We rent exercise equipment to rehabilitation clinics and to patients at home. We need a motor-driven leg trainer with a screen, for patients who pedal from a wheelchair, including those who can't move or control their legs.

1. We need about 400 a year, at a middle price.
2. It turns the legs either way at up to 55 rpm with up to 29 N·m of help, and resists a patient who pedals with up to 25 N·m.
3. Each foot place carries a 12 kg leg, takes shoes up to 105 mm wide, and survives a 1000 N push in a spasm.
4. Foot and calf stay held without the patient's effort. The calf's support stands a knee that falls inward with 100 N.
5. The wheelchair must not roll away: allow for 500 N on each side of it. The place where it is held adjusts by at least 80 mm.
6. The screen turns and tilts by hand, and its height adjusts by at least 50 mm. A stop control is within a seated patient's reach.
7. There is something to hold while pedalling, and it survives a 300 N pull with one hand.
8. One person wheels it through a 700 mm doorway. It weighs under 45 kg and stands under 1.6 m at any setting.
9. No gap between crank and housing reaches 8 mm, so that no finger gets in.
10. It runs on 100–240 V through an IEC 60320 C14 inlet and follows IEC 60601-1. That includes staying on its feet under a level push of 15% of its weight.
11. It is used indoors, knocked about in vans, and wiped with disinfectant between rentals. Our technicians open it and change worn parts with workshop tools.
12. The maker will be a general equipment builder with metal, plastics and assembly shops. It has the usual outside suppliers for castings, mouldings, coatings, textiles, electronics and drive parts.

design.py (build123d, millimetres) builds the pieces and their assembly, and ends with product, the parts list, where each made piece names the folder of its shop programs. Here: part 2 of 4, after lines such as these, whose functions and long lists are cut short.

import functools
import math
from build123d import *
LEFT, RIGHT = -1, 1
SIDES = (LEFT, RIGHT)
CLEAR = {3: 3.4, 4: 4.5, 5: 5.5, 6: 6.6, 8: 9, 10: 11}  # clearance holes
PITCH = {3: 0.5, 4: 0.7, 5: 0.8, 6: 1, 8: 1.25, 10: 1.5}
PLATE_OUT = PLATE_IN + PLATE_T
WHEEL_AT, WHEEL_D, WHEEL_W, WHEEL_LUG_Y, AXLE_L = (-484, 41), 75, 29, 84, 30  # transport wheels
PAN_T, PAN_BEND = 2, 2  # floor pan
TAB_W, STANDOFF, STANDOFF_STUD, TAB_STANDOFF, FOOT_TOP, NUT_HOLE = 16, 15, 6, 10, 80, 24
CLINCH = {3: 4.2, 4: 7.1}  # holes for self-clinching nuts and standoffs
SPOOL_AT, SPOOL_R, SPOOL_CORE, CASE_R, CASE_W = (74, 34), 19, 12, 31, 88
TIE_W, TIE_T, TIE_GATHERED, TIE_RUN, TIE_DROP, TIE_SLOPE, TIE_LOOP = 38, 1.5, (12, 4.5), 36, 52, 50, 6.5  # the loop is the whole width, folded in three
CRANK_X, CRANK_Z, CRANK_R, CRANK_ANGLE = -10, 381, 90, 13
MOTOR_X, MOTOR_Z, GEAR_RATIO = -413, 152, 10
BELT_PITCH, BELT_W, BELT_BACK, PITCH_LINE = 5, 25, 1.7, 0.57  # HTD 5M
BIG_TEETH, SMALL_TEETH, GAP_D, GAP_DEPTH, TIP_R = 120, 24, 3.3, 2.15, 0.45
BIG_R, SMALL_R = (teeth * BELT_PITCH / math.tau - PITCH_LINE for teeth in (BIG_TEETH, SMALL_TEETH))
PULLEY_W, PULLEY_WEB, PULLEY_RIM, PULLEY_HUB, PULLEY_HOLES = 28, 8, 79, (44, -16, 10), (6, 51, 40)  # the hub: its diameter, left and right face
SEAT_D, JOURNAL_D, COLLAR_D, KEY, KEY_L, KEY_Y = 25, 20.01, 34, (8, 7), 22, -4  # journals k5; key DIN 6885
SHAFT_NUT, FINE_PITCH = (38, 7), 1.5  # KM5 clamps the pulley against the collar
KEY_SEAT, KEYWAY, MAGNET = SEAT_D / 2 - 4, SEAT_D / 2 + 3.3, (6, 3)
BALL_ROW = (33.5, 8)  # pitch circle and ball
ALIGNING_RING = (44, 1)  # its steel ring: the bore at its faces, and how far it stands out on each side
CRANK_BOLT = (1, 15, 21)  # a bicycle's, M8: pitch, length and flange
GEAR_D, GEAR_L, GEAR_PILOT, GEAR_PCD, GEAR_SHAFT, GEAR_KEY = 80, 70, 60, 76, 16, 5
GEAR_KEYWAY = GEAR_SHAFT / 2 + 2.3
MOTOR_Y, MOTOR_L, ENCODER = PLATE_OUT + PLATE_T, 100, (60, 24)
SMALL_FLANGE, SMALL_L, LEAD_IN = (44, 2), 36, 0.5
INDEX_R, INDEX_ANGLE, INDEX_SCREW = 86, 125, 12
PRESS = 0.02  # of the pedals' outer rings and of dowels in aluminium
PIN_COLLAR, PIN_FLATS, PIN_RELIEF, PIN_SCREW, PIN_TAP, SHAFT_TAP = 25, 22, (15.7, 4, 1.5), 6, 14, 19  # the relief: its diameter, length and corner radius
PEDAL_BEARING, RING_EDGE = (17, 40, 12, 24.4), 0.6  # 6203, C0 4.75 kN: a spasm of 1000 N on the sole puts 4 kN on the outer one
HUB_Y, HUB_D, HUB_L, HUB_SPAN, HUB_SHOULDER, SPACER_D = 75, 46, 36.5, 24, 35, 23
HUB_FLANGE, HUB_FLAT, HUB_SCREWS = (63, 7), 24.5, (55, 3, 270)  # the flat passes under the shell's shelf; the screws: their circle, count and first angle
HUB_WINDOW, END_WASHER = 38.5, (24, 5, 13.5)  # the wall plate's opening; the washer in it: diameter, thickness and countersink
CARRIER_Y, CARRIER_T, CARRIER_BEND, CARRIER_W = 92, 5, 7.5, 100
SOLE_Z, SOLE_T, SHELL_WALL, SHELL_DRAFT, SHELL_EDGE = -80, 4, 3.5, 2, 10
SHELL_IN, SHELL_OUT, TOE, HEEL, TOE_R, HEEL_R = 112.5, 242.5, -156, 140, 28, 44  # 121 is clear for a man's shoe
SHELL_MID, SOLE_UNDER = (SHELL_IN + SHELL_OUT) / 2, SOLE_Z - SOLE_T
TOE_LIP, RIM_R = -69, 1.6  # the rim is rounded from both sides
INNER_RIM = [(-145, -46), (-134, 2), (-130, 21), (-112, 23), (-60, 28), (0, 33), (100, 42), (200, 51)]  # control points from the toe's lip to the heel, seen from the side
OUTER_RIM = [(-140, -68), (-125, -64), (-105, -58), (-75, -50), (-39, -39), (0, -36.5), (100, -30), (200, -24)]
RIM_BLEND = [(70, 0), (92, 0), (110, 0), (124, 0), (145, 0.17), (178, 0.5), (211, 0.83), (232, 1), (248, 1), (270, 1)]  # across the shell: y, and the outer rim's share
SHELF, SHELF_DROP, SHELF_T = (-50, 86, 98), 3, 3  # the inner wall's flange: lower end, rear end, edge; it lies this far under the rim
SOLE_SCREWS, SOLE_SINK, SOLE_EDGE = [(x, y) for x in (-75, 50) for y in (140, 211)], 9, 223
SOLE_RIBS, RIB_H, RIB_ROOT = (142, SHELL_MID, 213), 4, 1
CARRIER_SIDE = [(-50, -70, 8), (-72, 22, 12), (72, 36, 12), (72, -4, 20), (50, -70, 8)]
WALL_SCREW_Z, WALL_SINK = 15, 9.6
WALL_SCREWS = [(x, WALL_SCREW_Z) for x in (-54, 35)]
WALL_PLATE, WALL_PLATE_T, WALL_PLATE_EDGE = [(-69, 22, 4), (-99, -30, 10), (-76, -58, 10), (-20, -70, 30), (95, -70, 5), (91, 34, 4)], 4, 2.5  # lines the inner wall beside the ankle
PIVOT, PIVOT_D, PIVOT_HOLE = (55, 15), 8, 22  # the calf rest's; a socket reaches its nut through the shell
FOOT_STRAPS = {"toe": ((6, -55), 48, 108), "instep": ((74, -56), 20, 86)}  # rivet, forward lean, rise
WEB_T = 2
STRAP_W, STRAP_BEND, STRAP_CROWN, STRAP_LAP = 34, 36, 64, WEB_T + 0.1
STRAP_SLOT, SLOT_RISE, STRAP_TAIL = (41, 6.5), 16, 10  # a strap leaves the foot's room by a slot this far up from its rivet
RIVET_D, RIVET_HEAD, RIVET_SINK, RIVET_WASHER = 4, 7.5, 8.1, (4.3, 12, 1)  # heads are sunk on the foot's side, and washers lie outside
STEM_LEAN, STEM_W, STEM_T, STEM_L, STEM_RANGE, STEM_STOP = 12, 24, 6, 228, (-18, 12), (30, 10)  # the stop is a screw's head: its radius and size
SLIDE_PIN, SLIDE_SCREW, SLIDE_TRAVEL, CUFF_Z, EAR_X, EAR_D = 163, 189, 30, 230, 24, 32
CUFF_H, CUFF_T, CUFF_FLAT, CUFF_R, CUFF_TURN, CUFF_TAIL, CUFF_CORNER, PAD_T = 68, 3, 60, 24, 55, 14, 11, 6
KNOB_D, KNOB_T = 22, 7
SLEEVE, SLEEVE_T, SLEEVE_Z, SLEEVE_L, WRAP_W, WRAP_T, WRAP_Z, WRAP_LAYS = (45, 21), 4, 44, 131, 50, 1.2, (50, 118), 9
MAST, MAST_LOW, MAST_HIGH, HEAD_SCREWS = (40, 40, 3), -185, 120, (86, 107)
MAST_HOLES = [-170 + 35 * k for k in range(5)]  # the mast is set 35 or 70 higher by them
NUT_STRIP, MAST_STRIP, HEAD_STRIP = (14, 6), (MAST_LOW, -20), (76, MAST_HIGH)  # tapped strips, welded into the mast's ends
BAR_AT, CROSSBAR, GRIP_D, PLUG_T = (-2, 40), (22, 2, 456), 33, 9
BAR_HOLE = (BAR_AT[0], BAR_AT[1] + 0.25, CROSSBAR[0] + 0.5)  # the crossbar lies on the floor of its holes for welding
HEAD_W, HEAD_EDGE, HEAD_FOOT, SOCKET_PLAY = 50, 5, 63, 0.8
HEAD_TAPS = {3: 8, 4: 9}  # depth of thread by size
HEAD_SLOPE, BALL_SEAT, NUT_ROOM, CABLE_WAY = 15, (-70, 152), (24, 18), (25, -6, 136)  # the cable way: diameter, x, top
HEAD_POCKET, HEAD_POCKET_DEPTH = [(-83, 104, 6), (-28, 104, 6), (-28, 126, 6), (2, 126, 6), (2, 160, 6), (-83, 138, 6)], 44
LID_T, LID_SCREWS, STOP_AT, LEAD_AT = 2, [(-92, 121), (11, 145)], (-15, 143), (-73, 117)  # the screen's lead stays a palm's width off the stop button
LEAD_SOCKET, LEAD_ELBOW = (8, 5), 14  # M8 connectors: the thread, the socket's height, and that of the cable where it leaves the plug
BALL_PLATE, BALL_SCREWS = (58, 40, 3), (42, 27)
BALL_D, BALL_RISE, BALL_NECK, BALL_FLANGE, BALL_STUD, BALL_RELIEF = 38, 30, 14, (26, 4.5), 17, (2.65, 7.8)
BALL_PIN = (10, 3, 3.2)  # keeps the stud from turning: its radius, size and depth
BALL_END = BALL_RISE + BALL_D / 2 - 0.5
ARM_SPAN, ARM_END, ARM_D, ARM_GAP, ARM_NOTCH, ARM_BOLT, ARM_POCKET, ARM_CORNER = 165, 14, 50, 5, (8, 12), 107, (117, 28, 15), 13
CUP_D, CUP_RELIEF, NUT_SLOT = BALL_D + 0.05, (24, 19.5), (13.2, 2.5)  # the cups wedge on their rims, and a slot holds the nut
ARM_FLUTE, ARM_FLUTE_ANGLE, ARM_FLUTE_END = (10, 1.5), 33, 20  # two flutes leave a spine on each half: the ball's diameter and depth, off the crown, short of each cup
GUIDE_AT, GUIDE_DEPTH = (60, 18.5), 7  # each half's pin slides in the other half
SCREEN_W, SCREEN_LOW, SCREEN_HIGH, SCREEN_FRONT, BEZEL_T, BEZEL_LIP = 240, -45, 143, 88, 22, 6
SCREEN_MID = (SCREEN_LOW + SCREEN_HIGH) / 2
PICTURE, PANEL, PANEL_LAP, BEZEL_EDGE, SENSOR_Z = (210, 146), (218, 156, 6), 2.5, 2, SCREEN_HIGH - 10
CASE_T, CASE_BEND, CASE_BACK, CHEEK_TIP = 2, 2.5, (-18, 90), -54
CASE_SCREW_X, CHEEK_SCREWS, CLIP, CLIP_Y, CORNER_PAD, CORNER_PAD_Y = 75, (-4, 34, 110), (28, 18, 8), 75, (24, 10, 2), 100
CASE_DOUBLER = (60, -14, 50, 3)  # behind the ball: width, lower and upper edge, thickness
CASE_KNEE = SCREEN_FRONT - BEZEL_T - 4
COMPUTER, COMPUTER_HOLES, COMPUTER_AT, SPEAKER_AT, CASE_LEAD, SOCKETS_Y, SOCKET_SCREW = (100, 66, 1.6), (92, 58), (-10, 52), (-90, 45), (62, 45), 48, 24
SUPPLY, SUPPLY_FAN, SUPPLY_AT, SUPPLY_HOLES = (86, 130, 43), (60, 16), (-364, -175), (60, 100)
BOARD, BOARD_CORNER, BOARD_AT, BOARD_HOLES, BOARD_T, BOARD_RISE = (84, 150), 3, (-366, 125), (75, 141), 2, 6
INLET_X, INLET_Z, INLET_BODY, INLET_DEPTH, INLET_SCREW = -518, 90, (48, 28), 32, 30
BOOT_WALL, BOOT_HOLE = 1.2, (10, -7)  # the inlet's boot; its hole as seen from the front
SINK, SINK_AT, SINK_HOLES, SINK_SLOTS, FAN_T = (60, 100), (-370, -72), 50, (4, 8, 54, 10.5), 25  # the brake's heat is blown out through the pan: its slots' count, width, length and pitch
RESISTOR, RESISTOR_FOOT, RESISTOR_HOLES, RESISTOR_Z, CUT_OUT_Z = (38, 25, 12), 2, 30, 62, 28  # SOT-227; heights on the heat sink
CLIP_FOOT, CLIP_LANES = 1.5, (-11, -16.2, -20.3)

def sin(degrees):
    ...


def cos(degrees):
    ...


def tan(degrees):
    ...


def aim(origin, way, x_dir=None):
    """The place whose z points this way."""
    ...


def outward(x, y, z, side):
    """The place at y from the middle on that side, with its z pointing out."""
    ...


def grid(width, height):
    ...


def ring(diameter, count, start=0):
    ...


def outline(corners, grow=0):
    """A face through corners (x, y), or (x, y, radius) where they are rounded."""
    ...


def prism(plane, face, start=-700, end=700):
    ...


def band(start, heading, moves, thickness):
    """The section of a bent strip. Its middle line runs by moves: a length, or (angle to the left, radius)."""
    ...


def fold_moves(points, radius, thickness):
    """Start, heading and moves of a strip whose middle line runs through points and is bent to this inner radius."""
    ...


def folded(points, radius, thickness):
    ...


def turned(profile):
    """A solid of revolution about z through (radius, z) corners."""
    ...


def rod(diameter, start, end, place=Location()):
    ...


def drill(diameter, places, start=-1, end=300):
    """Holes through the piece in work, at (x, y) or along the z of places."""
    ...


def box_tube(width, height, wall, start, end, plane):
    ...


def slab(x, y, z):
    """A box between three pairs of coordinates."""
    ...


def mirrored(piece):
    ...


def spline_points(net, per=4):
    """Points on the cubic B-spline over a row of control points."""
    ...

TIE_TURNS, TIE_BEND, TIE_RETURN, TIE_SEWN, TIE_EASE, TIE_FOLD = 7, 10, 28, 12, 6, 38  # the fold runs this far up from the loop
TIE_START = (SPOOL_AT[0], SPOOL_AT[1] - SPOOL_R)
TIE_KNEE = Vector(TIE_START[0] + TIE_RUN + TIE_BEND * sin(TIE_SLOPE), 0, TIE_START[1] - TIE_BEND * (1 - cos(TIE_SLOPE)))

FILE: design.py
def make_pedal_hub():
    """The web between its seats keeps the spacer in line for the pin."""
    bore, outside, seat = (PEDAL_BEARING[1] - PRESS) / 2, HUB_D / 2, CARRIER_Y + CARRIER_T - HUB_Y
    flange, thick, width, shoulder, web = HUB_FLANGE[0] / 2, HUB_FLANGE[1], PEDAL_BEARING[2], HUB_SHOULDER / 2, SPACER_D / 2 + 0.25
    with BuildPart() as hub:
        add(turned([(bore + 0.5, 0), (outside - 0.5, 0), (outside, 0.5), (outside, seat), (flange, seat), (flange, seat + thick), (outside, seat + thick), (outside, HUB_L - 0.5), (outside - 0.5, HUB_L), (bore + 0.5, HUB_L),
                    (bore, HUB_L - 0.5), (bore, HUB_SPAN), (shoulder, HUB_SPAN), (shoulder, HUB_SPAN - 1), (web, HUB_SPAN - 1), (web, width + 1), (shoulder, width + 1), (shoulder, width), (bore, width), (bore, 0.5)]))
        add(slab((-flange, flange), (HUB_FLAT, flange + 1), (0, HUB_L)), mode=Mode.SUBTRACT)
        drill(4, ring(*HUB_SCREWS))
    return hub.part


def make_pedal_spacer():
    with BuildPart() as spacer:
        add(rod(SPACER_D, 0, HUB_SPAN - PEDAL_BEARING[2]))
        drill(PEDAL_BEARING[0] + 0.2, [(0, 0)])
    return spacer.part


def make_pedal_washer():
    """It clamps the inner rings on the pin, and lies with its screw under the wall plate's face."""
    outside, thick, sink = END_WASHER
    with BuildPart() as disc:
        add(rod(outside, 0, thick))
        chamfer(disc.edges().sort_by(Axis.Z)[-1], 1)
        with Locations((0, 0, thick)):
            CounterSinkHole(CLEAR[PIN_SCREW] / 2, sink / 2, thick + 1, 90)
    return disc.part


STOP_SCREW = (PIVOT[0] - STEM_STOP[0] * sin(STEM_LEAN), PIVOT[1] - STEM_STOP[0] * cos(STEM_LEAN))


@functools.cache
def make_left_carrier():
    upright, floor, half = -CARRIER_Y - CARRIER_T / 2, SOLE_UNDER - CARRIER_T / 2, CARRIER_W / 2
    sole = [(-half, -110), (-half, -116, 6), (-88, -126, 10), (-88, -SOLE_EDGE, 10), (63, -SOLE_EDGE, 10), (63, -126, 10), (half, -116, 6), (half, -110)]
    with BuildPart() as carrier:
        add(prism(Plane.YZ, folded([(upright, -74), (upright, floor), (-110, floor)], CARRIER_BEND, CARRIER_T), -half, half))
        add(prism(Plane.XZ, outline([(-half, -74), *CARRIER_SIDE, (half, -74)]), CARRIER_Y, CARRIER_Y + CARRIER_T))
        add(prism(Plane.XY, outline(sole), SOLE_UNDER - CARRIER_T, SOLE_UNDER))
        for size, places in ((HUB_D + 0.3, [(0, 0)]), (CLEAR[4], ring(*HUB_SCREWS)), (4, WALL_SCREWS), (PIVOT_D + 0.2, [PIVOT]), (6.1, [STOP_SCREW])):
            drill(size, [outward(x, CARRIER_Y, z, LEFT) for x, z in places], -1, CARRIER_T + 1)
        drill(4, [(x, -y) for x, y in SOLE_SCREWS], -100, SOLE_Z)
        with BuildSketch(Plane.XY.offset(SOLE_UNDER)):
            with Locations((0, -SHELL_MID - 25)):
                SlotCenterToCenter(50, 13, rotation=90)
        extrude(amount=-CARRIER_T, mode=Mode.SUBTRACT)
    return carrier.part


def make_right_carrier():
    return mirrored(make_left_carrier())


def shell_tub(wall):
    """The foot shell's body, running up past its rim; with a wall, the room for the foot."""
    plan = [(TOE, -SHELL_OUT, TOE_R), (HEEL, -SHELL_OUT, HEEL_R), (HEEL, -SHELL_IN, HEEL_R), (TOE, -SHELL_IN, TOE_R)]
    rise = SOLE_T if wall else 0
    with BuildPart(mode=Mode.PRIVATE) as tub:
        extrude(Plane.XY.offset(SOLE_UNDER + rise) * outline(plan, rise * tan(SHELL_DRAFT) - wall / cos(SHELL_DRAFT)), 150, taper=-SHELL_DRAFT)
        fillet(tub.edges().group_by(Axis.Z)[0], SHELL_EDGE - wall)
    return tub.part


@functools.cache
def under_rim(drop=0):
    """All that lies under the shell's rim, or this much further down."""
    lip, sections = [(x, TOE_LIP) for x in (-200, -172, -160, -150)], []
    for y, share, _ in spline_points([Vector(*p) for p in RIM_BLEND], 2):
        row = spline_points([Vector(a[0], -y, a[1]) * (1 - share) + Vector(b[0], -y, b[1]) * share for a, b in zip(lip + INNER_RIM, lip + OUTER_RIM)])
        row = [p + (row[min(k + 1, len(row) - 1)] - row[max(k - 1, 0)]).normalized().cross(Vector(0, -drop, 0)) for k, p in enumerate(row)]
        feet = [Vector(p.X, -y, SOLE_UNDER - 50) for p in (row[-1], row[0])]
        sections.append(Wire([Edge.make_spline(row, parameters=list(range(len(row)))), *(Edge.make_line(a, b) for a, b in zip([row[-1], *feet], [*feet, row[0]]))]))
    return Solid.make_loft(sections)


def shell_shelf():
    """The inner wall's flange, which covers the gap to the carrier."""
    low, rear, edge = SHELF
    with BuildPart(mode=Mode.PRIVATE) as shelf:
        add(prism(Plane.XZ, outline([(TOE, low), (rear - 3, low), (rear + 1, 66), (TOE, 66)]), CARRIER_Y, SHELL_IN + 20))
        add(prism(Plane.YZ, outline([(-edge - 3, -60), (-edge + 0.5, 70), (0, 70), (0, -60)])), mode=Mode.SUBTRACT)
        add(under_rim(SHELF_DROP), mode=Mode.INTERSECT)
        add([under_rim(SHELF_DROP + SHELF_T), shell_tub(SHELL_WALL / 2)], mode=Mode.SUBTRACT)
    return shelf.part


def shell_ribs():
    """Ribs under toe and heel, and the boss that locates the sole in its carrier."""
    section = lambda y: outline([(-y - 1, SOLE_UNDER + 1), (-y - 0.8, SOLE_UNDER - RIB_H), (-y + 0.8, SOLE_UNDER - RIB_H), (-y + 1, SOLE_UNDER + 1)])
    side = lambda a, b: outline([(a, SOLE_UNDER + 1), (a + 6, SOLE_UNDER - 5), (b - 6, SOLE_UNDER - 5), (b, SOLE_UNDER + 1)])
    ribs = [prism(Plane.YZ, section(y)) & prism(Plane.XZ, side(*run)) for y in SOLE_RIBS for run in ((-144, -90), (65, 112))]
    return ribs + [turned([(4, 1), (6.3, 1), (6, -RIB_H), (4.3, -RIB_H)]).moved(Pos(0, -SHELL_MID, SOLE_UNDER))]


def on_wall(x, z, outer, side=LEFT):
    """The place on the shell's inner wall, toward the foot, or on the outside of its outer wall; its z points away from the crank."""
    spread = (z - SOLE_UNDER) * tan(SHELL_DRAFT)
    y = SHELL_OUT + spread if outer else SHELL_IN - spread + SHELL_WALL / cos(SHELL_DRAFT)
    return aim((x, side * y, z), (0, side * cos(SHELL_DRAFT), sin(SHELL_DRAFT) * (-1 if outer else 1)), (1, 0, 0))


def strap_seat(x, z, outer, side=LEFT):
    """Where a foot strap is riveted, outside the inner or the outer wall; its z points out."""
    return on_wall(x, z, outer, side) * (Location() if outer else Location((0, 0, -SHELL_WALL), (180, 0, 0)))


def rivet_seats(side=LEFT, walls=(False, True)):
    return [strap_seat(*at, outer, side) for outer in walls for at, lean, rise in FOOT_STRAPS.values()]


def strap_slots():
    """The slots in the inner wall and its plate, seen from the side."""
    with BuildSketch(mode=Mode.PRIVATE) as slots:
        for (x, z), lean, rise in FOOT_STRAPS.values():
            with Locations((x - SLOT_RISE * sin(lean), z + SLOT_RISE * cos(lean))):
                SlotOverall(*STRAP_SLOT, rotation=lean)
    return slots.sketch.faces()


@functools.cache
def shell_walls():
    with BuildPart(mode=Mode.PRIVATE) as walls:
        add(shell_tub(0))
        add(shell_tub(SHELL_WALL), mode=Mode.SUBTRACT)
        add(under_rim(), mode=Mode.INTERSECT)
        fillet(walls.edges(Select.NEW), RIM_R)
    return walls.part


@functools.cache
def shell_moulding():
    with BuildPart(mode=Mode.PRIVATE) as shell:
        add(shell_walls())
        add(shell_shelf())
        fillet([edge for edge in shell.edges(Select.NEW) if under_rim(SHELF_DROP + SHELF_T).is_inside(edge @ 0.5, 0.01)], RIB_ROOT)
        *ribs, boss = shell_ribs()
        add(ribs)
        fillet(shell.edges(Select.NEW), RIB_ROOT)
        add(boss)
    return shell.part


def wall_holes():
    return [(HUB_D + 1.5, [(0, 0)]), (PIVOT_HOLE, [PIVOT]), (CLEAR[4], WALL_SCREWS)]


@functools.cache
def make_left_shell():
    with BuildPart() as shell:
        add(shell_moulding())
        for size, places in wall_holes():
            drill(size, [outward(x, SHELL_IN, z, LEFT) for x, z in places], -6, 6)
        add([prism(Plane.XZ, slot, SHELL_IN - 6, SHELL_IN + 6) for slot in strap_slots()], mode=Mode.SUBTRACT)
        drill(RIVET_D + 0.2, rivet_seats(walls=[False]), -SHELL_WALL - 1, 1)
        with Locations(*[seat * Location((0, 0, -SHELL_WALL), (180, 0, 0)) for seat in rivet_seats(walls=[True])]):
            CounterSinkHole(RIVET_D / 2 + 0.1, RIVET_SINK / 2, SHELL_WALL + 1, 90)
        with Locations(*[(x, -y, SOLE_Z) for x, y in SOLE_SCREWS]):
            CounterSinkHole(CLEAR[4] / 2, SOLE_SINK / 2, SOLE_T + 1, 90)
    return shell.part


def make_right_shell():
    return mirrored(make_left_shell())


def plate_openings():
    return [(HUB_WINDOW, (0, 0)), (PIVOT_HOLE + 0.5, PIVOT)]


def plate_sinks():
    """Hole, countersink and places, for the wall screws and for the rivets."""
    return [(CLEAR[4] + 0.5, WALL_SINK, WALL_SCREWS), (RIVET_D + 0.2, RIVET_SINK, [at for at, lean, rise in FOOT_STRAPS.values()])]


@functools.cache
def make_left_wall_plate():
    with BuildPart() as plate:
        extrude(outline(WALL_PLATE), WALL_PLATE_T)
        chamfer(plate.faces().sort_by(Axis.Z)[-1].edges(), WALL_PLATE_EDGE)
        add([prism(Plane.XY, slot) for slot in strap_slots()] + [rod(size, 0, WALL_PLATE_T, Pos(*at)) for size, at in plate_openings()], mode=Mode.SUBTRACT)
        chamfer(plate.edges(Select.NEW).group_by(Axis.Z)[-1], LEAD_IN)
        for size, sink, places in plate_sinks():
            with Locations(*[(*at, WALL_PLATE_T) for at in places]):
                CounterSinkHole(size / 2, sink / 2, WALL_PLATE_T + 1, 90)
    return plate.part


def make_right_wall_plate():
    return mirrored(make_left_wall_plate())


def wall_gap(z):
    """From the carrier to the back of the shell's inner wall."""
    return SHELL_IN - (z - SOLE_UNDER) * tan(SHELL_DRAFT) - CARRIER_Y - CARRIER_T


def make_wall_spacer():
    with BuildPart() as spacer:
        add(rod(10, 0, round(wall_gap(WALL_SCREW_Z + 5), 1)))
        drill(CLEAR[4], [(0, 0)])
    return spacer.part


def strap_frame(name, side):
    """A foot strap's place in its pedal: z runs up the strap, and y across the shell away from the crank."""
    (x, z), lean, rise = FOOT_STRAPS[name]
    return Location((x, 0, z), (0, -lean, 0)) * Rot(0, 0, 0 if side == RIGHT else 180)


def foot_strap(name, tab=False):
    """The strap comes in by the inner wall's slot, and laps 135 mm over the outer wall's tab with hook and loop."""
    (x, z), lean, rise = FOOT_STRAPS[name]
    behind, outer = (strap_seat(x, z, wall, RIGHT).position.Y + way * WEB_T / 2 for wall, way in ((False, -1), (True, 1)))
    splay, step, turn = tan(SHELL_DRAFT) * cos(lean), SHELL_WALL + WALL_PLATE_T + WEB_T, 1.5 * WEB_T
    inner, knee, clear = behind + step, rise * 0.55, SLOT_RISE + turn
    crown = [((inner + outer + way * STRAP_CROWN) / 2, rise) for way in SIDES]
    points = [(inner - clear * splay, clear), (inner - knee * splay, knee), *crown, (outer + knee * splay, knee), (outer - 22 * splay, -22)]
    start, heading, moves = fold_moves(points[::-1] if tab else points, STRAP_BEND, WEB_T)
    if tab:
        moves = moves[:5]
    else:
        moves = [(move[0], move[1] + STRAP_LAP) if isinstance(move, tuple) else move for move in moves]
        moves[4], moves[-1] = moves[4] - STRAP_LAP, moves[-1] - 38
        start, moves = (behind + STRAP_TAIL * splay, -STRAP_TAIL), [STRAP_TAIL + SLOT_RISE - turn, (-90, turn), step - 2 * turn, (90, turn), *moves]
    with BuildPart() as strap:
        add(prism(Plane.YZ, band(start, heading, moves, WEB_T), -STRAP_W / 2, STRAP_W / 2))
        drill(RIVET_D, [aim((0, outer, 0), (0, 1, -splay)) if tab else aim((0, behind, 0), (0, 1, splay))], -5, 5)
    return strap.part


def make_toe_strap():
    return foot_strap("toe")


def make_instep_strap():
    return foot_strap("instep")


def make_toe_tab():
    return foot_strap("toe", tab=True)


def make_instep_tab():
    return foot_strap("instep", tab=True)


# ======== Calf rests: flat pieces lie in x and y, with y up the stem
def make_calf_stem():
    radius, head = STEM_STOP
    with BuildPart() as stem:
        with BuildSketch():
            add(outline([(-STEM_W / 2, STEM_L, 8), (-STEM_W / 2, 40, 20), (-21, -radius - 11, 9), (21, -radius - 11, 9), (STEM_W / 2, 40, 20), (STEM_W / 2, STEM_L, 8)]))
            with BuildLine(mode=Mode.PRIVATE) as track:
                CenterArc((0, 0), radius, 270 + STEM_RANGE[0], STEM_RANGE[1] - STEM_RANGE[0])
            SlotArc(track.edge(), head + 0.3, mode=Mode.SUBTRACT)
            with Locations((0, (SLIDE_PIN + SLIDE_SCREW + SLIDE_TRAVEL) / 2)):
                SlotCenterToCenter(SLIDE_SCREW - SLIDE_PIN + SLIDE_TRAVEL, 6.3, rotation=90, mode=Mode.SUBTRACT)
        extrude(amount=STEM_T)
        drill(PIVOT_D + 0.2, [(0, 0)])
    return stem.part


def make_cuff_slide():
    with BuildPart() as slide:
        with BuildSketch() as plan:
            with Locations((0, CUFF_Z)):
                SlotCenterToCenter(2 * EAR_X, EAR_D)
            add(outline([(-STEM_W / 2, CUFF_Z), (-STEM_W / 2, SLIDE_PIN - 10, 6), (STEM_W / 2, SLIDE_PIN - 10, 6), (STEM_W / 2, CUFF_Z)]))
            fillet(plan.vertices().filter_by(lambda v: abs(abs(v.X) - STEM_W / 2) < 0.01 and abs(v.Y - CUFF_Z + EAR_D / 2) < 0.01), 10)
        extrude(amount=STEM_T)
        drill(6, [(0, SLIDE_SCREW)])
        drill(6 - PRESS, [(0, SLIDE_PIN)])
        drill(CLEAR[4], [(side * EAR_X, CUFF_Z) for side in SIDES])
    return slide.part


def cuff_layer(start, thickness):
    """A layer of the cuff, from this far off its back; it is hollow toward +z."""
    radius = CUFF_R + CUFF_T - start - thickness / 2
    tip = (-CUFF_FLAT / 2 - radius * sin(CUFF_TURN) - CUFF_TAIL * cos(CUFF_TURN), CUFF_R + CUFF_T - radius * cos(CUFF_TURN) + CUFF_TAIL * sin(CUFF_TURN))
    layer = prism(Plane.XZ, band(tip, -CUFF_TURN, [CUFF_TAIL, (CUFF_TURN, radius), CUFF_FLAT, (CUFF_TURN, radius), CUFF_TAIL], thickness), -CUFF_H / 2, CUFF_H / 2)
    return layer.fillet(CUFF_CORNER, layer.edges().filter_by(lambda e: abs(e.length - thickness) < 0.01 and abs(abs(e.center().X) + tip[0]) < 0.01))


def make_calf_cuff():
    with BuildPart() as cuff:
        add(cuff_layer(0, CUFF_T))
        with Locations(*[(side * EAR_X, 0, CUFF_T) for side in SIDES]):
            CounterSinkHole(CLEAR[4] / 2, 4.5, CUFF_T + 1, 90)
    return cuff.part


def make_cuff_pad():
    with BuildPart() as pad:
        add(cuff_layer(CUFF_T, PAD_T))
    return pad.part


def make_cuff_knob():
    with BuildPart() as knob:
        add(turned([(2, 0), (KNOB_D / 2, 0), (KNOB_D / 2, KNOB_T - 1.5), (KNOB_D / 2 - 1.5, KNOB_T), (2, KNOB_T)]))
    return knob.part


def sleeve_moves():
    flat, radius = SLEEVE[0] - SLEEVE[1], (SLEEVE[1] - SLEEVE_T) / 2
    return [flat / 2 - 0.2, (180, radius), flat, (180, radius), flat / 2 - 0.2]


def make_stem_sleeve():
    """A padded coated fabric, wrapped round stem and slide."""
    with BuildPart() as sleeve:
        add(prism(Plane.XY, band((-0.2, (SLEEVE[1] - SLEEVE_T) / 2), 180, sleeve_moves(), SLEEVE_T), 0, SLEEVE_L))
    return sleeve.part


def wrap_moves():
    flat, radius, rise = SLEEVE[0] - SLEEVE[1], (SLEEVE[1] + WRAP_T) / 2, (WRAP_T + 0.1) / 2
    return [move for k in range(WRAP_LAYS) for move in (flat, (180 if k < WRAP_LAYS - 1 else 90, radius + k * rise))] + [10]


def make_calf_strap():
    """590 mm of coated fabric with hook and loop: it goes round the sleeve and a calf of 360 girth, and laps 125. It is stored wound on the sleeve."""
    with BuildPart() as strap:
        add(prism(Plane.XY, band(((SLEEVE[1] - SLEEVE[0]) / 2, -(SLEEVE[1] + WRAP_T) / 2), 0, wrap_moves(), WRAP_T), 0, WRAP_W))
    return strap.part


# ======== Mast, head and arm
def make_mast():
    with BuildPart() as mast:
        add(box_tube(*MAST, MAST_LOW, MAST_HIGH, Plane.XY))
        drill(BAR_HOLE[2], [aim((BAR_HOLE[0], 0, BAR_HOLE[1]), (0, 1, 0))], -MAST[1])
        drill(CLEAR[6], [aim((0, 0, z), (-1, 0, 0)) for z in MAST_HOLES] + [aim((0, 0, z), (1, 0, 0)) for z in HEAD_SCREWS], 0)
    return mast.part


def nut_strip(run, screws):
    with BuildPart() as strip:
        add(slab(run, (-NUT_STRIP[0] / 2, NUT_STRIP[0] / 2), (0, NUT_STRIP[1])))
        drill(6, [(x, 0) for x in screws])
    return strip.part


def make_mast_strip():
    return nut_strip(MAST_STRIP, MAST_HOLES)


def make_head_strip():
    return nut_strip(HEAD_STRIP, HEAD_SCREWS)


def make_crossbar():
    diameter, wall, length = CROSSBAR
    with BuildPart() as bar:
        add(rod(diameter, -length / 2, length / 2))
        drill(diameter - 2 * wall, [(0, 0)], -length)
    return bar.part


def make_grip_plug():
    spigot = CROSSBAR[0] / 2 - CROSSBAR[1] - 0.1
    with BuildPart() as plug:
        add(turned([(0, -16), (spigot - 0.8, -16), (spigot, -15), (spigot, 0), (GRIP_D / 2, 0), (GRIP_D / 2, PLUG_T, 6), (0, PLUG_T)]))
    return plug.part


BALL_TOP = Location((BALL_SEAT[0], 0, BALL_SEAT[1]), (0, -HEAD_SLOPE, 0))  # on the head's top


def head_outline():
    half, front, under = HEAD_W / 2, -110, 96
    top = lambda x: BALL_SEAT[1] + (x - BALL_SEAT[0]) * tan(HEAD_SLOPE)
    return outline([(half, HEAD_FOOT), (half, top(half), 14), (front, top(front), 7), (front, under, 7), (-half, under, 18), (-half, HEAD_FOOT)])


def make_head():
    with BuildPart() as head:
        add(prism(Plane.XZ, head_outline(), -HEAD_W / 2, HEAD_W / 2))
        fillet(head.edges().filter_by(lambda e: abs(abs(e.center().Y) - HEAD_W / 2) < 0.01 and e.center().Z > HEAD_FOOT + 1), HEAD_EDGE)
        with BuildSketch(Plane.XY.offset(HEAD_FOOT)):
            RectangleRounded(MAST[0] + SOCKET_PLAY, MAST[1] + SOCKET_PLAY, 5.5)
        extrude(amount=MAST_HIGH - HEAD_FOOT, mode=Mode.SUBTRACT)
        add(prism(Plane.XZ, outline(HEAD_POCKET), -HEAD_W / 2, HEAD_POCKET_DEPTH - HEAD_W / 2), mode=Mode.SUBTRACT)
        drill(CABLE_WAY[0], [(CABLE_WAY[1], 0)], HEAD_FOOT, CABLE_WAY[2])
        drill(CLEAR[6], [aim((0, 0, z), (1, 0, 0)) for z in HEAD_SCREWS], 0)
        drill(NUT_ROOM[0], [BALL_TOP], -NUT_ROOM[1])
        for size, seats in ((4, [BALL_TOP * Pos(*p) for p in grid(*BALL_SCREWS)]), (3, [outward(x, HEAD_W / 2, z, RIGHT) for x, z in LID_SCREWS])):
            drill(size, seats, -HEAD_TAPS[size], 1)
            drill(size - PITCH[size], seats, -HEAD_TAPS[size] - 3, 0)
    return head.part


def make_head_lid():
    with BuildPart() as lid:
        extrude(outline([(-99, 101.5, 6), (-22, 101.5, 6), (-22, 121, 6), (17, 121, 6), (17, 168, 6), (-99, 138.5, 6)]), LID_T)
        drill(CLEAR[3], LID_SCREWS)
        drill(16.2, [STOP_AT])
        drill(LEAD_SOCKET[0] + 0.2, [LEAD_AT])
    return lid.part


def stud_holes():
    return (10.2, [(0, 0)]), (BALL_PIN[1] + 0.3, [(BALL_PIN[0], 0)])


def make_ball_plate():
    with BuildPart() as plate:
        with BuildSketch():
            RectangleRounded(*BALL_PLATE[:2], 6)
        extrude(amount=BALL_PLATE[2])
        drill(CLEAR[4], grid(*BALL_SCREWS))
        for size, places in stud_holes():
            drill(size, places)
    return plate.part


def make_ball_stud():
    """A 1.5 inch ball on an M10 stud."""
    flange, thick = BALL_FLANGE[0] / 2, BALL_FLANGE[1]
    relief, core = BALL_RELIEF
    with BuildPart() as stud:
        with BuildSketch(Plane.XZ) as section:
            add(outline([(0, -BALL_STUD), (4, -BALL_STUD), (5, 1 - BALL_STUD), (5, -relief), (core / 2, -relief), (core / 2, 0), (flange, 0), (flange, thick), (BALL_NECK / 2, thick, 2), (BALL_NECK / 2, BALL_RISE), (0, BALL_RISE)]))
            with Locations((0, BALL_RISE)):
                Circle(BALL_D / 2)
            add(outline([(0, -BALL_STUD), (BALL_D, -BALL_STUD), (BALL_D, BALL_END), (0, BALL_END)]), mode=Mode.INTERSECT)
            fillet(section.vertices().sort_by_distance((BALL_NECK / 2, BALL_RISE - BALL_D / 2))[0], 2)
        revolve(axis=Axis.Z)
        drill(BALL_PIN[1], [(BALL_PIN[0], 0)], -1, BALL_PIN[2])
    return stud.part


def flute_lines():
    """Where the centre of each flute's ball starts and ends."""
    reach = (ARM_D + ARM_FLUTE[0]) / 2 - ARM_FLUTE[1]
    return [[(x, side * reach * sin(ARM_FLUTE_ANGLE), reach * cos(ARM_FLUTE_ANGLE)) for x in (ARM_FLUTE_END, ARM_SPAN - ARM_FLUTE_END)] for side in SIDES]


def make_arm_half():
    """x runs along the arm from the lower ball's centre; the cups face -z."""
    notch_depth, notch_reach = ARM_NOTCH
    with BuildPart() as arm:
        add(rod(ARM_D, -ARM_END, ARM_SPAN + ARM_END, aim((0, 0, 0), (1, 0, 0), (0, 0, -1))))
        add(slab((-50, 250), (-50, 50), (ARM_GAP / 2, ARM_D / 2 - 1)), mode=Mode.INTERSECT)
        with BuildSketch(Plane.XY):
            with Locations((ARM_SPAN / 2, 0)):
                RectangleRounded(ARM_SPAN + 2 * ARM_END, ARM_D + 1, ARM_CORNER)
        extrude(amount=ARM_D, mode=Mode.INTERSECT)
        add([slab(run, (-50, 50), (0, notch_depth)) for run in ((-50, notch_reach), (ARM_SPAN - notch_reach, 250))], mode=Mode.SUBTRACT)
        with Locations((0, 0, 0), (ARM_SPAN, 0, 0)):
            Sphere(CUP_D / 2, rotation=(90, 0, 0), mode=Mode.SUBTRACT)
        with BuildSketch():
            with Locations((ARM_SPAN / 2, 0)):
                SlotOverall(*ARM_POCKET[:2])
        extrude(amount=ARM_POCKET[2], mode=Mode.SUBTRACT)
        for start, end in flute_lines():
            with BuildSketch(Plane(start, x_dir=(1, 0, 0), z_dir=(0, 1, 0))):
                with Locations(((end[0] - start[0]) / 2, 0)):
                    SlotCenterToCenter(end[0] - start[0], ARM_FLUTE[0])
                split(bisect_by=Plane.XZ, keep=Keep.TOP)
            revolve(axis=Axis(start, (1, 0, 0)), mode=Mode.SUBTRACT)
        drill(CUP_RELIEF[0], [(0, 0), (ARM_SPAN, 0)], 0, CUP_RELIEF[1])
        drill(CLEAR[8], [(ARM_BOLT, 0)])
        add(slab((ARM_BOLT - NUT_SLOT[0] / 2, ARM_BOLT + NUT_SLOT[0] / 2), (-50, 50), (ARM_D / 2 - 1 - NUT_SLOT[1], ARM_D)), mode=Mode.SUBTRACT)
        for size, side in ((4 - PRESS, 1), (4.2, -1)):
            drill(size, [(GUIDE_AT[0], side * GUIDE_AT[1])], 0, ARM_GAP / 2 + GUIDE_DEPTH)
    return arm.part


# ======== Screen: x points to the viewer from the upper ball's centre
CLIP_SEATS = [aim((CASE_SCREW_X, side * CLIP_Y, SCREEN_HIGH), (0, 0, 1), (0, 1, 0)) for side in SIDES]
PAD_SEATS = [aim((CASE_SCREW_X, side * CORNER_PAD_Y, SCREEN_LOW), (0, 0, -1), (0, 1, 0)) for side in SIDES]
CASE_SECTION = [(SCREEN_FRONT - BEZEL_LIP - 0.5, SCREEN_LOW + CASE_T / 2), (CASE_KNEE, SCREEN_LOW + CASE_T / 2), *((BALL_RISE + CASE_T / 2, z) for z in CASE_BACK),
                (CASE_KNEE, SCREEN_HIGH - CASE_T / 2), (SCREEN_FRONT - BEZEL_LIP - 0.5, SCREEN_HIGH - CASE_T / 2)]  # the sheet's middle line, seen from the side


def socket_seat():
    """The place on the case's sloping underside; its z points in."""
    low, high = (Vector(x, SOCKETS_Y, z) for x, z in CASE_SECTION[1:3])
    along = (low - high).normalized()
    return aim((low + high) / 2, (-along.Z, 0, along.X), along) * Pos(0, 0, -CASE_T / 2)


def cheek_seats():
    return [outward(CASE_SCREW_X, SCREEN_W / 2, z, side) for side in SIDES for z in CHEEK_SCREWS]


def make_bezel():
    height, front = SCREEN_HIGH - SCREEN_LOW, Plane.YZ.offset(SCREEN_FRONT).shift_origin((SCREEN_FRONT, 0, SCREEN_MID))
    with BuildPart() as bezel:
        with BuildSketch(front):
            RectangleRounded(SCREEN_W, height, 8)
        extrude(amount=-BEZEL_LIP)
        fillet(bezel.faces().sort_by(Axis.X)[-1].edges(), BEZEL_EDGE)
        with BuildSketch(front.offset(-BEZEL_LIP)):
            RectangleRounded(SCREEN_W - 2 * CASE_T, height - 2 * CASE_T, 6)
        extrude(amount=BEZEL_LIP - BEZEL_T)
        with BuildSketch(front.offset(-PANEL_LAP)):
            RectangleRounded(PANEL[0] + 2, PANEL[1] + 2, 3.5)
        extrude(amount=-BEZEL_T, mode=Mode.SUBTRACT)
        with BuildSketch(front):
            RectangleRounded(*PICTURE, 3.5)
        extrude(amount=-BEZEL_T, mode=Mode.SUBTRACT)
        drill(4, [aim((SCREEN_FRONT, 0, SENSOR_Z), (1, 0, 0))], -2, 1)
        drill(2.3, cheek_seats() + CLIP_SEATS + PAD_SEATS, -13, 1)
    return bezel.part


def computer_holes():
    return [(COMPUTER_AT[0] + y, COMPUTER_AT[1] + z) for y, z in grid(*COMPUTER_HOLES)]


CHEEK_ROOT = BALL_RISE + CASE_T + CASE_BEND
CHEEK = [(CHEEK_ROOT, CHEEK_TIP, 2), (CASE_SECTION[0][0], SCREEN_LOW + 3), (CASE_SECTION[0][0], SCREEN_HIGH - 3, 2), (CASE_KNEE + 1, SCREEN_HIGH - 3, 3), (CHEEK_ROOT, CASE_BACK[1] + 6)]
CHEEK_HINGE = (CASE_BACK[0] + 4, CASE_BACK[1] - 4)


def back_holes():
    speaker = [(SPEAKER_AT[0] + y, SPEAKER_AT[1] + z) for y, z in [(0, 0), *ring(14, 6)]]
    return *stud_holes(), (LEAD_SOCKET[0] + 0.2, [CASE_LEAD]), (CLINCH[3], computer_holes()), (3, speaker)

def make_screen_case():
    back, half = BALL_RISE + CASE_T / 2, SCREEN_W / 2 - CASE_T / 2
    flat = half - CASE_BEND - CASE_T / 2
    with BuildPart() as case:
        add(prism(Plane.XZ, folded(CASE_SECTION, CASE_BEND, CASE_T), -flat, flat))
        add(prism(Plane.XY, folded([(CHEEK_ROOT + 3, -half), (back, -half), (back, half), (CHEEK_ROOT + 3, half)], CASE_BEND, CASE_T), *CHEEK_HINGE))
        for side in SIDES:
            add(prism(Plane.XZ, outline(CHEEK), side * half - CASE_T / 2, side * half + CASE_T / 2))
        drill(CLEAR[3], cheek_seats() + CLIP_SEATS + PAD_SEATS, -CASE_T - 1, 1)
        for size, places in back_holes():
            drill(size, [aim((BALL_RISE, y, z), (1, 0, 0)) for y, z in places], -1, CASE_T + 1)
        drill(CLEAR[3], [socket_seat() * Pos(0, side * SOCKET_SCREW) for side in SIDES], -1, CASE_T + 1)
        drill(8, [socket_seat()], -1, CASE_T + 1)
    return case.part


def make_case_doubler():
    width, low, high, thickness = CASE_DOUBLER
    with BuildPart() as doubler:
        with BuildSketch():
            with Locations((0, (low + high) / 2)):
                RectangleRounded(width, high - low, 6)
        extrude(amount=thickness)
        for size, places in stud_holes():
            drill(size, places)
    return doubler.part


def screwed_pad(length, width, thickness):
    with BuildPart() as pad:
        with BuildSketch():
            RectangleRounded(length, width, 3)
        extrude(amount=thickness)
        drill(CLEAR[3], [(0, 0)])
    return pad.part


def make_case_clip():
    return screwed_pad(*CLIP)


def make_corner_pad():
    return screwed_pad(*CORNER_PAD)


def make_drive_board():
    with BuildPart() as board:
        with BuildSketch():
            RectangleRounded(*BOARD, BOARD_CORNER)
        extrude(amount=BOARD_T)
        drill(3.2, grid(*BOARD_HOLES))
    return board.part


# ======== Bought parts
def hexagon(flats, start, end, place=Location()):
    return prism(Plane.XY, outline(ring(flats / cos(30), 6)), start, end).moved(place)


@functools.cache
def screw(kind, d, length):
    """Socket screws by head: cap (ISO 4762), button (ISO 7380), countersunk (ISO 10642); pan for tapping screws."""
    r, tip = d / 2, [(0, -length), (d * 0.38, -length), (d / 2, d * 0.12 - length)]
    cap, button = {3: 2.75, 4: 3.5, 5: 4.25, 6: 5, 8: 6.5, 10: 8}.get(d), {3: 2.85, 4: 3.8, 5: 4.75, 6: 5.25, 8: 7}.get(d, d * 0.95)
    dome = [(button, d * 0.08), (button * 0.9, d * 0.22), (button * 0.7, d * 0.41), (button * 0.45, d * 0.55), (0, d * 0.55)]
    profile = {"cap": lambda: tip + [(r, 0), (cap, 0), (cap, d * 0.9), (cap - d * 0.1, d), (0, d)],
               "button": lambda: tip + [(r, 0), (button, 0)] + dome,
               "countersunk": lambda: tip + [(r, -d * 0.62), (d * 1.12, 0), (0, 0)],
               "pan": lambda: [(0, -length), (d * 0.1, -length), (r, d * 0.8 - length), (r, 0), (button, 0), (button, d * 0.48), (d * 0.62, d * 0.83), (0, d * 0.83)]}[kind]()
    with BuildPart() as part:
        add(turned(profile))
        add(hexagon(d * (0.8 if kind == "cap" else 0.6), profile[-1][1] - d * 0.35, d + 1), mode=Mode.SUBTRACT)
    return part.part


@functools.cache
def nut(d, flats, height, collar=0, closed=False):
    with BuildPart() as part:
        add(hexagon(flats, 0, height))
        if collar:
            add(turned([(0, height), (flats * 0.47, height), (flats * 0.47, height + collar, flats * (0.44 if closed else 0.1)), (0, height + collar)]))
        drill(d, [(0, 0)], -1, height + 3.2 if closed else 50)
    return part.part


@functools.cache
def washer(bore, outside, thickness):
    with BuildPart() as part:
        add(rod(outside, 0, thickness))
        if bore:
            drill(bore, [(0, 0)])
    return part.part


@functools.cache
def dowel(d, length):
    with BuildPart() as part:
        add(turned([(0, 0), (d * 0.4, 0), (d / 2, d / 10), (d / 2, length - d / 10), (d * 0.4, length), (0, length)]))
    return part.part


def bearing_rings(bore, outside, width, inner):
    with BuildPart() as part:
        add(washer(bore, inner, width))
        chamfer(part.edges().filter_by(GeomType.CIRCLE).group_by(SortBy.RADIUS)[0], RING_EDGE)
    return part.part, washer(inner + 0.5, outside, width)


def aligning_rings(bore, outside, width, shoulder):
    """The balls run in the inner ring's groove. The crowned outer ring swivels in a steel ring; these two, the balls and the seals are drawn as one"""
    (inner_ring, outer_ring), (mouth, proud), (circle, ball) = bearing_rings(bore, outside, width, shoulder), ALIGNING_RING, BALL_ROW
    with BuildPart() as inner:
        add(inner_ring)
        with Locations((0, 0, width / 2)):
            Torus(circle / 2, ball / 2 + 0.05, mode=Mode.SUBTRACT)
    with BuildPart() as outer:
        add([outer_ring, washer(mouth, outside, width + 2 * proud).moved(Pos(0, 0, -proud))])
        with Locations((0, 0, width / 2)):
            Torus(circle / 2, ball / 2)
    return inner.part, outer.part


def standoff(d, length, depth):
    """A hexagon spacer with a stud below and a tapped hole above."""
    with BuildPart() as part:
        add([hexagon({3: 5.5, 4: 7, 5: 8}[d], 0, length), rod(d, -STANDOFF_STUD, 0)])
        drill(d, [(0, 0)], length - depth)
    return part.part


def clinch_nut():
    with BuildPart() as part:
        add([rod(6.3, 0, 1.5), rod(CLINCH[3], -0.9, 0)])
        drill(3, [(0, 0)])
    return part.part


def clinch_stud():
    """Its ribbed head sinks flush into the sheet and is not drawn"""
    with BuildPart() as part:
        add(turned([(0, 0), (2, 0), (2, 11.5), (1.5, 12), (0, 12)]))
    return part.part


def rivet(grip):
    """A countersunk rivet, as set; its head lies just under the face."""
    shank, head, face = RIVET_D / 2, RIVET_HEAD / 2, (RIVET_SINK - RIVET_HEAD) / 2 - grip
    with BuildPart() as part:
        add(turned([(0, 2.4), (2, 1.9), (3.5, 0), (shank, 0), (shank, face + head - shank), (head, face), (0, face)]))
    return part.part


def parallel_key(width, height, length):
    with BuildPart() as part:
        with BuildSketch(Plane.YZ):
            SlotOverall(length, width, rotation=90)
        extrude(amount=height)
    return part.part


def foot_pad():
    with BuildPart() as part:
        add(turned([(0, 0), (19, 0, 3), (19, 12, 6), (9, 22, 4), (5, 22), (5, 10), (0, 10)]))
    return part.part


def foot_stem():
    with BuildPart() as part:
        add([rod(10, 10, FOOT_TOP), hexagon(13, 29, 37)])
    return part.part


def transport_wheel():
    with BuildPart() as part:
        add(turned([(5.1, 0), (12, 0), (12, 2), (WHEEL_D / 2, 2, 6), (WHEEL_D / 2, WHEEL_W - 2, 6), (12, WHEEL_W - 2), (12, WHEEL_W), (5.1, WHEEL_W)]))
    return part.part


def shoulder_screw():
    with BuildPart() as part:
        add([rod(8, -13, 0), rod(10, 0, AXLE_L), rod(16, AXLE_L, AXLE_L + 7)])
        add(hexagon(5, AXLE_L + 3, 60), mode=Mode.SUBTRACT)
    return part.part


def retractor_case():
    x, z = SPOOL_AT
    axle = aim((x, 0, z), (0, 1, 0))
    with BuildPart() as part:
        add(prism(Plane.XZ, outline([(x - CASE_R, 5, 3), (x + CASE_R, 5, 3), (x + CASE_R, z + CASE_R, CASE_R - 4), (x - CASE_R, z + CASE_R, CASE_R - 4)]), -CASE_W / 2, CASE_W / 2))
        fillet(part.edges().filter_by(lambda e: abs(e.center().Y) > CASE_W / 2 - 0.01), 2.5)
        add(prism(Plane.XY, outline([(-19, -19, 16), (x + 15, -30, 6), (x + 15, 30, 6), (-19, 19, 16)]), 0, 6))
        add([rod(46, -CASE_W / 2 - 4, 0, axle), slab((x - CASE_R - 12, x - 20), (-30, -16), (z + 14, z + 19))])  # ratchet cover and release lever
        add([screw("button", 4, 4).moved(aim((x + CASE_R, side * (TIE_W / 2 + 12), TIE_START[1] + 4), (1, 0, 0))) for side in SIDES])  # the case's screws, beside its mouth
        add([rod(2 * SPOOL_R + 10, -24, 24, axle), rod(SPOOL_CORE + 0.2, -60, 36, axle), slab((x, x + 50), (-TIE_W / 2 - 0.2, TIE_W / 2 + 0.2), (TIE_START[1] - 3, TIE_START[1] + 11))], mode=Mode.SUBTRACT)
        drill(CLEAR[10], [(0, 0)])
    return part.part


def tie_webbing():
    """0.55 m of it is wound on the spool. It runs out and down, folds in three, rounds the hook's eye and is sewn back on itself."""
    (neck, thick), loop = TIE_GATHERED, TIE_LOOP + TIE_GATHERED[1] / 2
    slope = Plane(TIE_KNEE, x_dir=(cos(TIE_SLOPE), 0, -sin(TIE_SLOPE)), z_dir=(sin(TIE_SLOPE), 0, cos(TIE_SLOPE)))
    edge = [(-160, TIE_W / 2), (TIE_DROP - TIE_FOLD, TIE_W / 2), (TIE_DROP - 12, neck / 2)]
    back = (loop * (1 + cos(TIE_RETURN)) - TIE_EASE * (1 - cos(TIE_RETURN)) - thick - 0.1) / sin(TIE_RETURN)
    fold, sewn = slope.from_local_coords((TIE_DROP - TIE_FOLD, 0, 0)), TIE_DROP - (loop + TIE_EASE) * sin(TIE_RETURN) - back * cos(TIE_RETURN)
    core = (SPOOL_CORE + TIE_T) / 2
    coil = [(180, core + (SPOOL_R - core) * k / (2 * TIE_TURNS)) for k in range(2 * TIE_TURNS)]
    with BuildPart() as part:
        add(prism(Plane.XZ, band((SPOOL_AT[0], SPOOL_AT[1] - core), 0, [*coil, TIE_RUN, (-TIE_SLOPE, TIE_BEND), TIE_DROP], TIE_T), -TIE_W / 2, TIE_W / 2))
        add(prism(slope, outline(edge + [(x, -y) for x, y in edge[::-1]]), -100, 100), mode=Mode.INTERSECT)
        add(prism(Plane.XZ, band((fold.X, fold.Z), -TIE_SLOPE, [TIE_FOLD, (-180 - TIE_RETURN, loop), back, (TIE_RETURN, TIE_EASE), TIE_SEWN], thick), -neck / 2, neck / 2))
        add(slab((sewn - TIE_SEWN + 1, sewn - 1), (1 - neck / 2, neck / 2 - 1), (-thick, 0)).moved(slope.location))  # the stitching
    return part.part


def retractor_spool():
    """Spool and tension knob."""
    knob = -CASE_W / 2 - 4.5
    with BuildPart() as part:
        with BuildSketch(Plane.XY.offset(knob)):
            Circle(21)
            with PolarLocations(25, 5):
                Circle(9, mode=Mode.SUBTRACT)
        extrude(amount=-17)
        fillet(part.edges().group_by(Axis.Z)[0], 3)
        add([rod(SPOOL_CORE, knob, 35.8), rod(2 * SPOOL_R + 4, -23.8, -TIE_W / 2 - 0.5), rod(2 * SPOOL_R + 4, TIE_W / 2 + 0.5, 23.8)])
    return part.part


def gearhead_housing():
    with BuildPart() as part:
        add([rod(GEAR_PILOT, -3, 0), rod(GEAR_D + 8, 0, 14), rod(GEAR_D, 14, GEAR_L - 14), prism(Plane.XY, outline([(*p, 8) for p in ring(GEAR_D / cos(45), 4, 45)]), GEAR_L - 14, GEAR_L)])
        add([rod(20.1, -4, 24), rod(62, 24, GEAR_L - 16), rod(20, 24, GEAR_L)], mode=Mode.SUBTRACT)
        drill(6, ring(GEAR_PCD, 4, 45), -1, 12)
    return part.part


def gearhead_output():
    """Planet carrier and keyed shaft."""
    end, shoulder = -MOTOR_Y - PULLEY_W / 2 + 0.5, SMALL_L - PULLEY_W / 2 - MOTOR_Y
    with BuildPart() as part:
        add([rod(GEAR_SHAFT - 0.02, end, shoulder), rod(20, shoulder, 24.2), rod(60, 24.2, GEAR_L - 16.2)])
        add(parallel_key(GEAR_KEY - 0.04, GEAR_KEY, 28).moved(Pos(GEAR_SHAFT / 2 - 3, 0, end + 17)))
        add([rod(5, end, end + 13), rod(12.5, 36, GEAR_L)], mode=Mode.SUBTRACT)
    return part.part


def motor_stator():
    with BuildPart() as part:
        add(prism(Plane.XY, outline([(*p, 12) for p in ring(GEAR_D / cos(45), 4, 45)]), 0, MOTOR_L))
        add(slab((GEAR_D / 2, GEAR_D / 2 + 10), (-12, 12), (MOTOR_L - 34, MOTOR_L - 10)))  # the phase socket
        add([rod(12.1, 0, MOTOR_L), rod(46, 14, MOTOR_L - 14)], mode=Mode.SUBTRACT)
    return part.part


def motor_rotor():
    """Rotor, with the sun pinion on its shaft."""
    with BuildPart() as part:
        add([rod(12, 37 - GEAR_L, MOTOR_L + 10), rod(45, 14.2, MOTOR_L - 14.2)])
    return part.part


def motor_encoder():
    with BuildPart() as part:
        add([rod(ENCODER[0], 0, ENCODER[1]), slab((0, ENCODER[0] / 2 + 6), (-8, 8), (6, 18))])
        drill(12.5, [(0, 0)], -1, 11)
    return part.part


def pulley_teeth(radius, teeth):
    """The section of an HTD 5M pulley: round gaps, and a radius at each tip."""
    gap, reach = radius - GAP_DEPTH + GAP_D / 2, GAP_D / 2 + TIP_R
    spread = math.degrees(math.acos((gap ** 2 + (radius - TIP_R) ** 2 - reach ** 2) / (2 * gap * (radius - TIP_R))))
    polar = lambda r, angle: Vector(r * cos(angle), r * sin(angle))
    edges = []
    for angle in (360 * k / teeth for k in range(teeth)):
        flanks = []
        for way in (-1, 1):
            centre = polar(radius - TIP_R, angle + way * spread)
            up, inward = centre.normalized(), (polar(gap, angle) - centre).normalized()
            flanks.append([centre + toward * TIP_R for toward in (up, (up + inward).normalized(), inward)])
        edges += [Edge.make_three_point_arc(*points) for points in (
            flanks[0], (flanks[0][2], polar(radius - GAP_DEPTH, angle), flanks[1][2]), flanks[1][::-1], (flanks[1][0], polar(radius, angle + 180 / teeth), polar(radius, angle + 360 / teeth - spread)))]
    return Face(Wire(edges))


def crank_pulley():
    (count, circle, size), (hub, left, right) = PULLEY_HOLES, PULLEY_HUB
    with BuildPart() as pulley:
        add(prism(Plane.XY, pulley_teeth(BIG_R, BIG_TEETH), -PULLEY_W / 2, PULLEY_W / 2))
        add([rod(2 * PULLEY_RIM, PULLEY_WEB / 2, PULLEY_W), rod(2 * PULLEY_RIM, -PULLEY_W, -PULLEY_WEB / 2)], mode=Mode.SUBTRACT)
        add(rod(hub, left, right))
        drill(size, ring(2 * circle, count, 30), -PULLEY_W)
        drill(SEAT_D, [(0, 0)], -PULLEY_W)
        chamfer(pulley.edges(Select.NEW), LEAD_IN)
        add(slab((0, KEYWAY), (-KEY[0] / 2, KEY[0] / 2), (-PULLEY_W, PULLEY_W)), mode=Mode.SUBTRACT)
    return pulley.part


def motor_pulley():
    flange, thick = SMALL_FLANGE
    with BuildPart() as pulley:
        add([prism(Plane.XY, pulley_teeth(SMALL_R, SMALL_TEETH), 0, PULLEY_W), rod(flange, PULLEY_W, PULLEY_W + thick), rod(28, PULLEY_W, SMALL_L)])
        drill(GEAR_SHAFT, [(0, 0)])
        chamfer(pulley.edges(Select.NEW), LEAD_IN)
        add(slab((0, GEAR_KEYWAY), (-GEAR_KEY / 2, GEAR_KEY / 2), (-1, SMALL_L + 1)), mode=Mode.SUBTRACT)
    return pulley.part


def crank_bolt():
    pitch, length, flange = CRANK_BOLT
    with BuildPart() as part:
        add(turned([(0, -length), (4 - pitch, -length), (4, pitch - length), (4, 0), (flange / 2, 0), (flange / 2, 2.2), (7.5, 2.4), (7.5, 6.5, 1), (0, 6.5)]))
        add(hexagon(8, 2, 7), mode=Mode.SUBTRACT)
    return part.part


def shaft_nut():
    outside, height = SHAFT_NUT
    with BuildPart() as part:
        add(washer(SEAT_D, outside, height))
        with PolarLocations(outside / 2, 4, 45):
            Box(4, 5, 3 * height, mode=Mode.SUBTRACT)
    return part.part


def toothed_belt():
    """Its back; the teeth lie in the pulleys' gaps."""
    span = math.hypot(CRANK_X - MOTOR_X, CRANK_Z - MOTOR_Z)
    way, spread = math.degrees(math.atan2(CRANK_Z - MOTOR_Z, CRANK_X - MOTOR_X)), math.degrees(math.asin((BIG_R - SMALL_R) / span))

    def loop(grow):
        big, small = ([Vector(x + (r + grow) * cos(way + a), z + (r + grow) * sin(way + a)) for a in (-90 - spread, middle, 90 + spread)] for x, z, r, middle in ((CRANK_X, CRANK_Z, BIG_R, 0), (MOTOR_X, MOTOR_Z, SMALL_R, 180)))
        return Wire([Edge.make_three_point_arc(*big), Edge.make_line(big[2], small[2]), Edge.make_three_point_arc(*small[::-1]), Edge.make_line(small[0], big[0])])

    with BuildPart() as part:
        add(prism(Plane.XZ, Face(loop(BELT_BACK), [loop(0.02)]), -BELT_W / 2, BELT_W / 2))
    return part.part


def index_switch():
    with BuildPart() as part:
        add([prism(Plane.XY, outline([(-12, -7, 2), (INDEX_SCREW + 6, -7, 2), (INDEX_SCREW + 6, 7, 2), (-12, 7, 2)]), 0, 6), rod(8, PULLEY_W / 2 + MAGNET[1] + 2 - PLATE_OUT, 0)])
        drill(CLEAR[4], [(INDEX_SCREW, 0)])
    return part.part


def fan(size, thickness):
    """Frame, hub and blades as one"""
    with BuildPart(mode=Mode.PRIVATE) as part:
        with BuildSketch():
            RectangleRounded(size, size, 4)
            Circle(size / 2 - 1.5, mode=Mode.SUBTRACT)
            Circle(size / 4)
            with PolarLocations(size * 0.36, 7):
                Rectangle(size * 0.27, 1.5, rotation=20)
        extrude(amount=thickness)
        drill(CLEAR[4], grid(size - 10, size - 10))
    return part.part


def power_supply():
    width, length, height = SUPPLY
    with BuildPart() as part:
        add(slab((-width / 2, width / 2), (-length / 2, length / 2), (0, height)))
        add([slab((-width / 2 + 8, width / 2 - 8), (side * (length / 2 - 12), side * length), (20, height)) for side in SIDES], mode=Mode.SUBTRACT)  # mains and 24 V terminals
        add(fan(*SUPPLY_FAN).moved(Pos(0, 0, height)))
        drill(4, grid(*SUPPLY_HOLES), -1, 7)
    return part.part


def mains_inlet():
    """IEC 60320 C14 with switch, fuses and filter; the panel's face is z = 0."""
    width, height = INLET_BODY
    with BuildPart() as part:
        add([prism(Plane.XY, outline([(*p, 3) for p in (grid(2 * INLET_SCREW + 9, height + 5)[k] for k in (0, 1, 3, 2))]), 0, 3), slab((0.2 - width / 2, width / 2 - 0.2), (0.2 - height / 2, height / 2 - 0.2), (-INLET_DEPTH, 0)), slab((11, 21), (-8, 8), (3, 7))])
        add(prism(Plane.XY, outline([(-21, -8), (3, -8), (3, 3), (-2, 8), (-16, 8), (-21, 3)]), -13, 4), mode=Mode.SUBTRACT)
        add([slab((x - 1, x + 1), (y - 2, y + 2), (-13, -1)) for x, y in ((-16, -2), (-9, 2), (-2, -2))])
        drill(CLEAR[3], [(side * INLET_SCREW, 0) for side in SIDES])
    return part.part


def inlet_boot():
    """It covers the inlet's body and terminals; the wires leave by one hole."""
    half, rise = (size / 2 - 0.2 for size in INLET_BODY)
    with BuildPart() as part:
        for wall, mode in ((BOOT_WALL, Mode.ADD), (0, Mode.SUBTRACT)):
            edge = [(half + wall, -PAN_T), (half + wall, -INLET_DEPTH - 1 - wall), (18 + wall, -INLET_DEPTH - 5 - wall), (18 + wall, -INLET_DEPTH - 16 - wall)]
            add(prism(Plane.XZ, outline(edge + [(-x, z) for x, z in edge[::-1]]), -rise - wall, rise + wall), mode=mode)
        drill(10, [(BOOT_HOLE[0], BOOT_HOLE[1])], -INLET_DEPTH - 20, -INLET_DEPTH)
    return part.part


def boot_tie():
    width, height = (size + 2 * BOOT_WALL - 0.6 for size in INLET_BODY)  # drawn tight into the rubber
    with BuildPart() as part:
        with BuildSketch():
            RectangleRounded(width + 2, height + 2, 1)
            with Locations((0, height / 2 + 2.5)):
                Rectangle(6, 5)
            Rectangle(width, height, mode=Mode.SUBTRACT)
        extrude(amount=3.6)
    return part.part


def heat_sink():
    """An upright profile with closed channels; resistor and cut-out sit on its +x face."""
    size, height = SINK
    with BuildPart() as part:
        with BuildSketch():
            Rectangle(size, size)
            with GridLocations(0, 4, 1, 11):
                Rectangle(size - 16, 3, mode=Mode.SUBTRACT)
        extrude(amount=height)
        drill(4, sink_taps()[:8], -12, 0)
        drill(4, sink_taps()[8:], -7.5, 0)
    return part.part


def sink_taps():
    """Four below, four on top, two for the resistor and one for the cut-out."""
    ends = [aim((*p, z), (0, 0, way)) for z, way in ((0, -1), (SINK[1], 1)) for p in grid(SINK_HOLES, SINK_HOLES)]
    return ends + [aim((SINK[0] / 2, y, z), (1, 0, 0)) for y, z in ((-RESISTOR_HOLES / 2, RESISTOR_Z), (RESISTOR_HOLES / 2, RESISTOR_Z), (0, CUT_OUT_Z))]


def brake_resistor():
    length, width, height = RESISTOR
    with BuildPart() as part:
        add([slab((-length / 2, length / 2), (-width / 2, width / 2), (0, RESISTOR_FOOT)), slab((-10.5, 10.5), (-width / 2, width / 2), (0, height))])
        drill(CLEAR[4], [(side * RESISTOR_HOLES / 2, 0) for side in SIDES])
    return part.part


def cut_out():
    with BuildPart() as part:
        add([rod(4, -6, 0), hexagon(17, 0, 3), rod(16, 3, 12)])
    return part.part


def cable_clip():
    with BuildPart() as part:
        add([slab((-5, 5), (-8, 5), (0, CLIP_FOOT)), prism(Plane.YZ, outline([(-24, 0), (-6, 0), (-6, 9.5, 3), (-24, 9.5, 3)]), -5, 5)])
        add(prism(Plane.YZ, outline([(-22.5, 1, 1.5), (-7.5, 1, 1.5), (-7.5, 8, 1.5), (-22.5, 8, 1.5)])), mode=Mode.SUBTRACT)
        drill(CLEAR[4], [(0, 0)])
    return part.part


def stop_button():
    """Behind the panel it ends in the keyed plug of its lead."""
    with BuildPart() as part:
        add([turned([(0, -20), (7.5, -20), (7.5, -10), (8, -10), (8, 0), (11, 0), (11, 5), (7, 5), (7, 12), (15, 12), (15, 21, 6), (0, 21)]), slab((-6, 6), (-3, 3), (-28, -20))])
    return part.part


def lead_socket():
    """Behind the panel it ends in the keyed plug of the inner lead."""
    thread, height = LEAD_SOCKET
    with BuildPart() as part:
        add([rod(thread, -9, 0), hexagon(11, 0, height), slab((-3, 3), (-2, 2), (-16, -9))])
        drill(thread, [(0, 0)], 0.5)
    return part.part


def lead_plug():
    """An elbow with a knurled ring; its cable leaves toward +x."""
    thread, height = LEAD_SOCKET
    with BuildPart() as part:
        add([rod(thread, 1, height), rod(10, height, LEAD_ELBOW + 4.5), rod(8, 0, 18, aim((0, 0, LEAD_ELBOW), (1, 0, 0), (0, 0, -1)))])
    return part.part
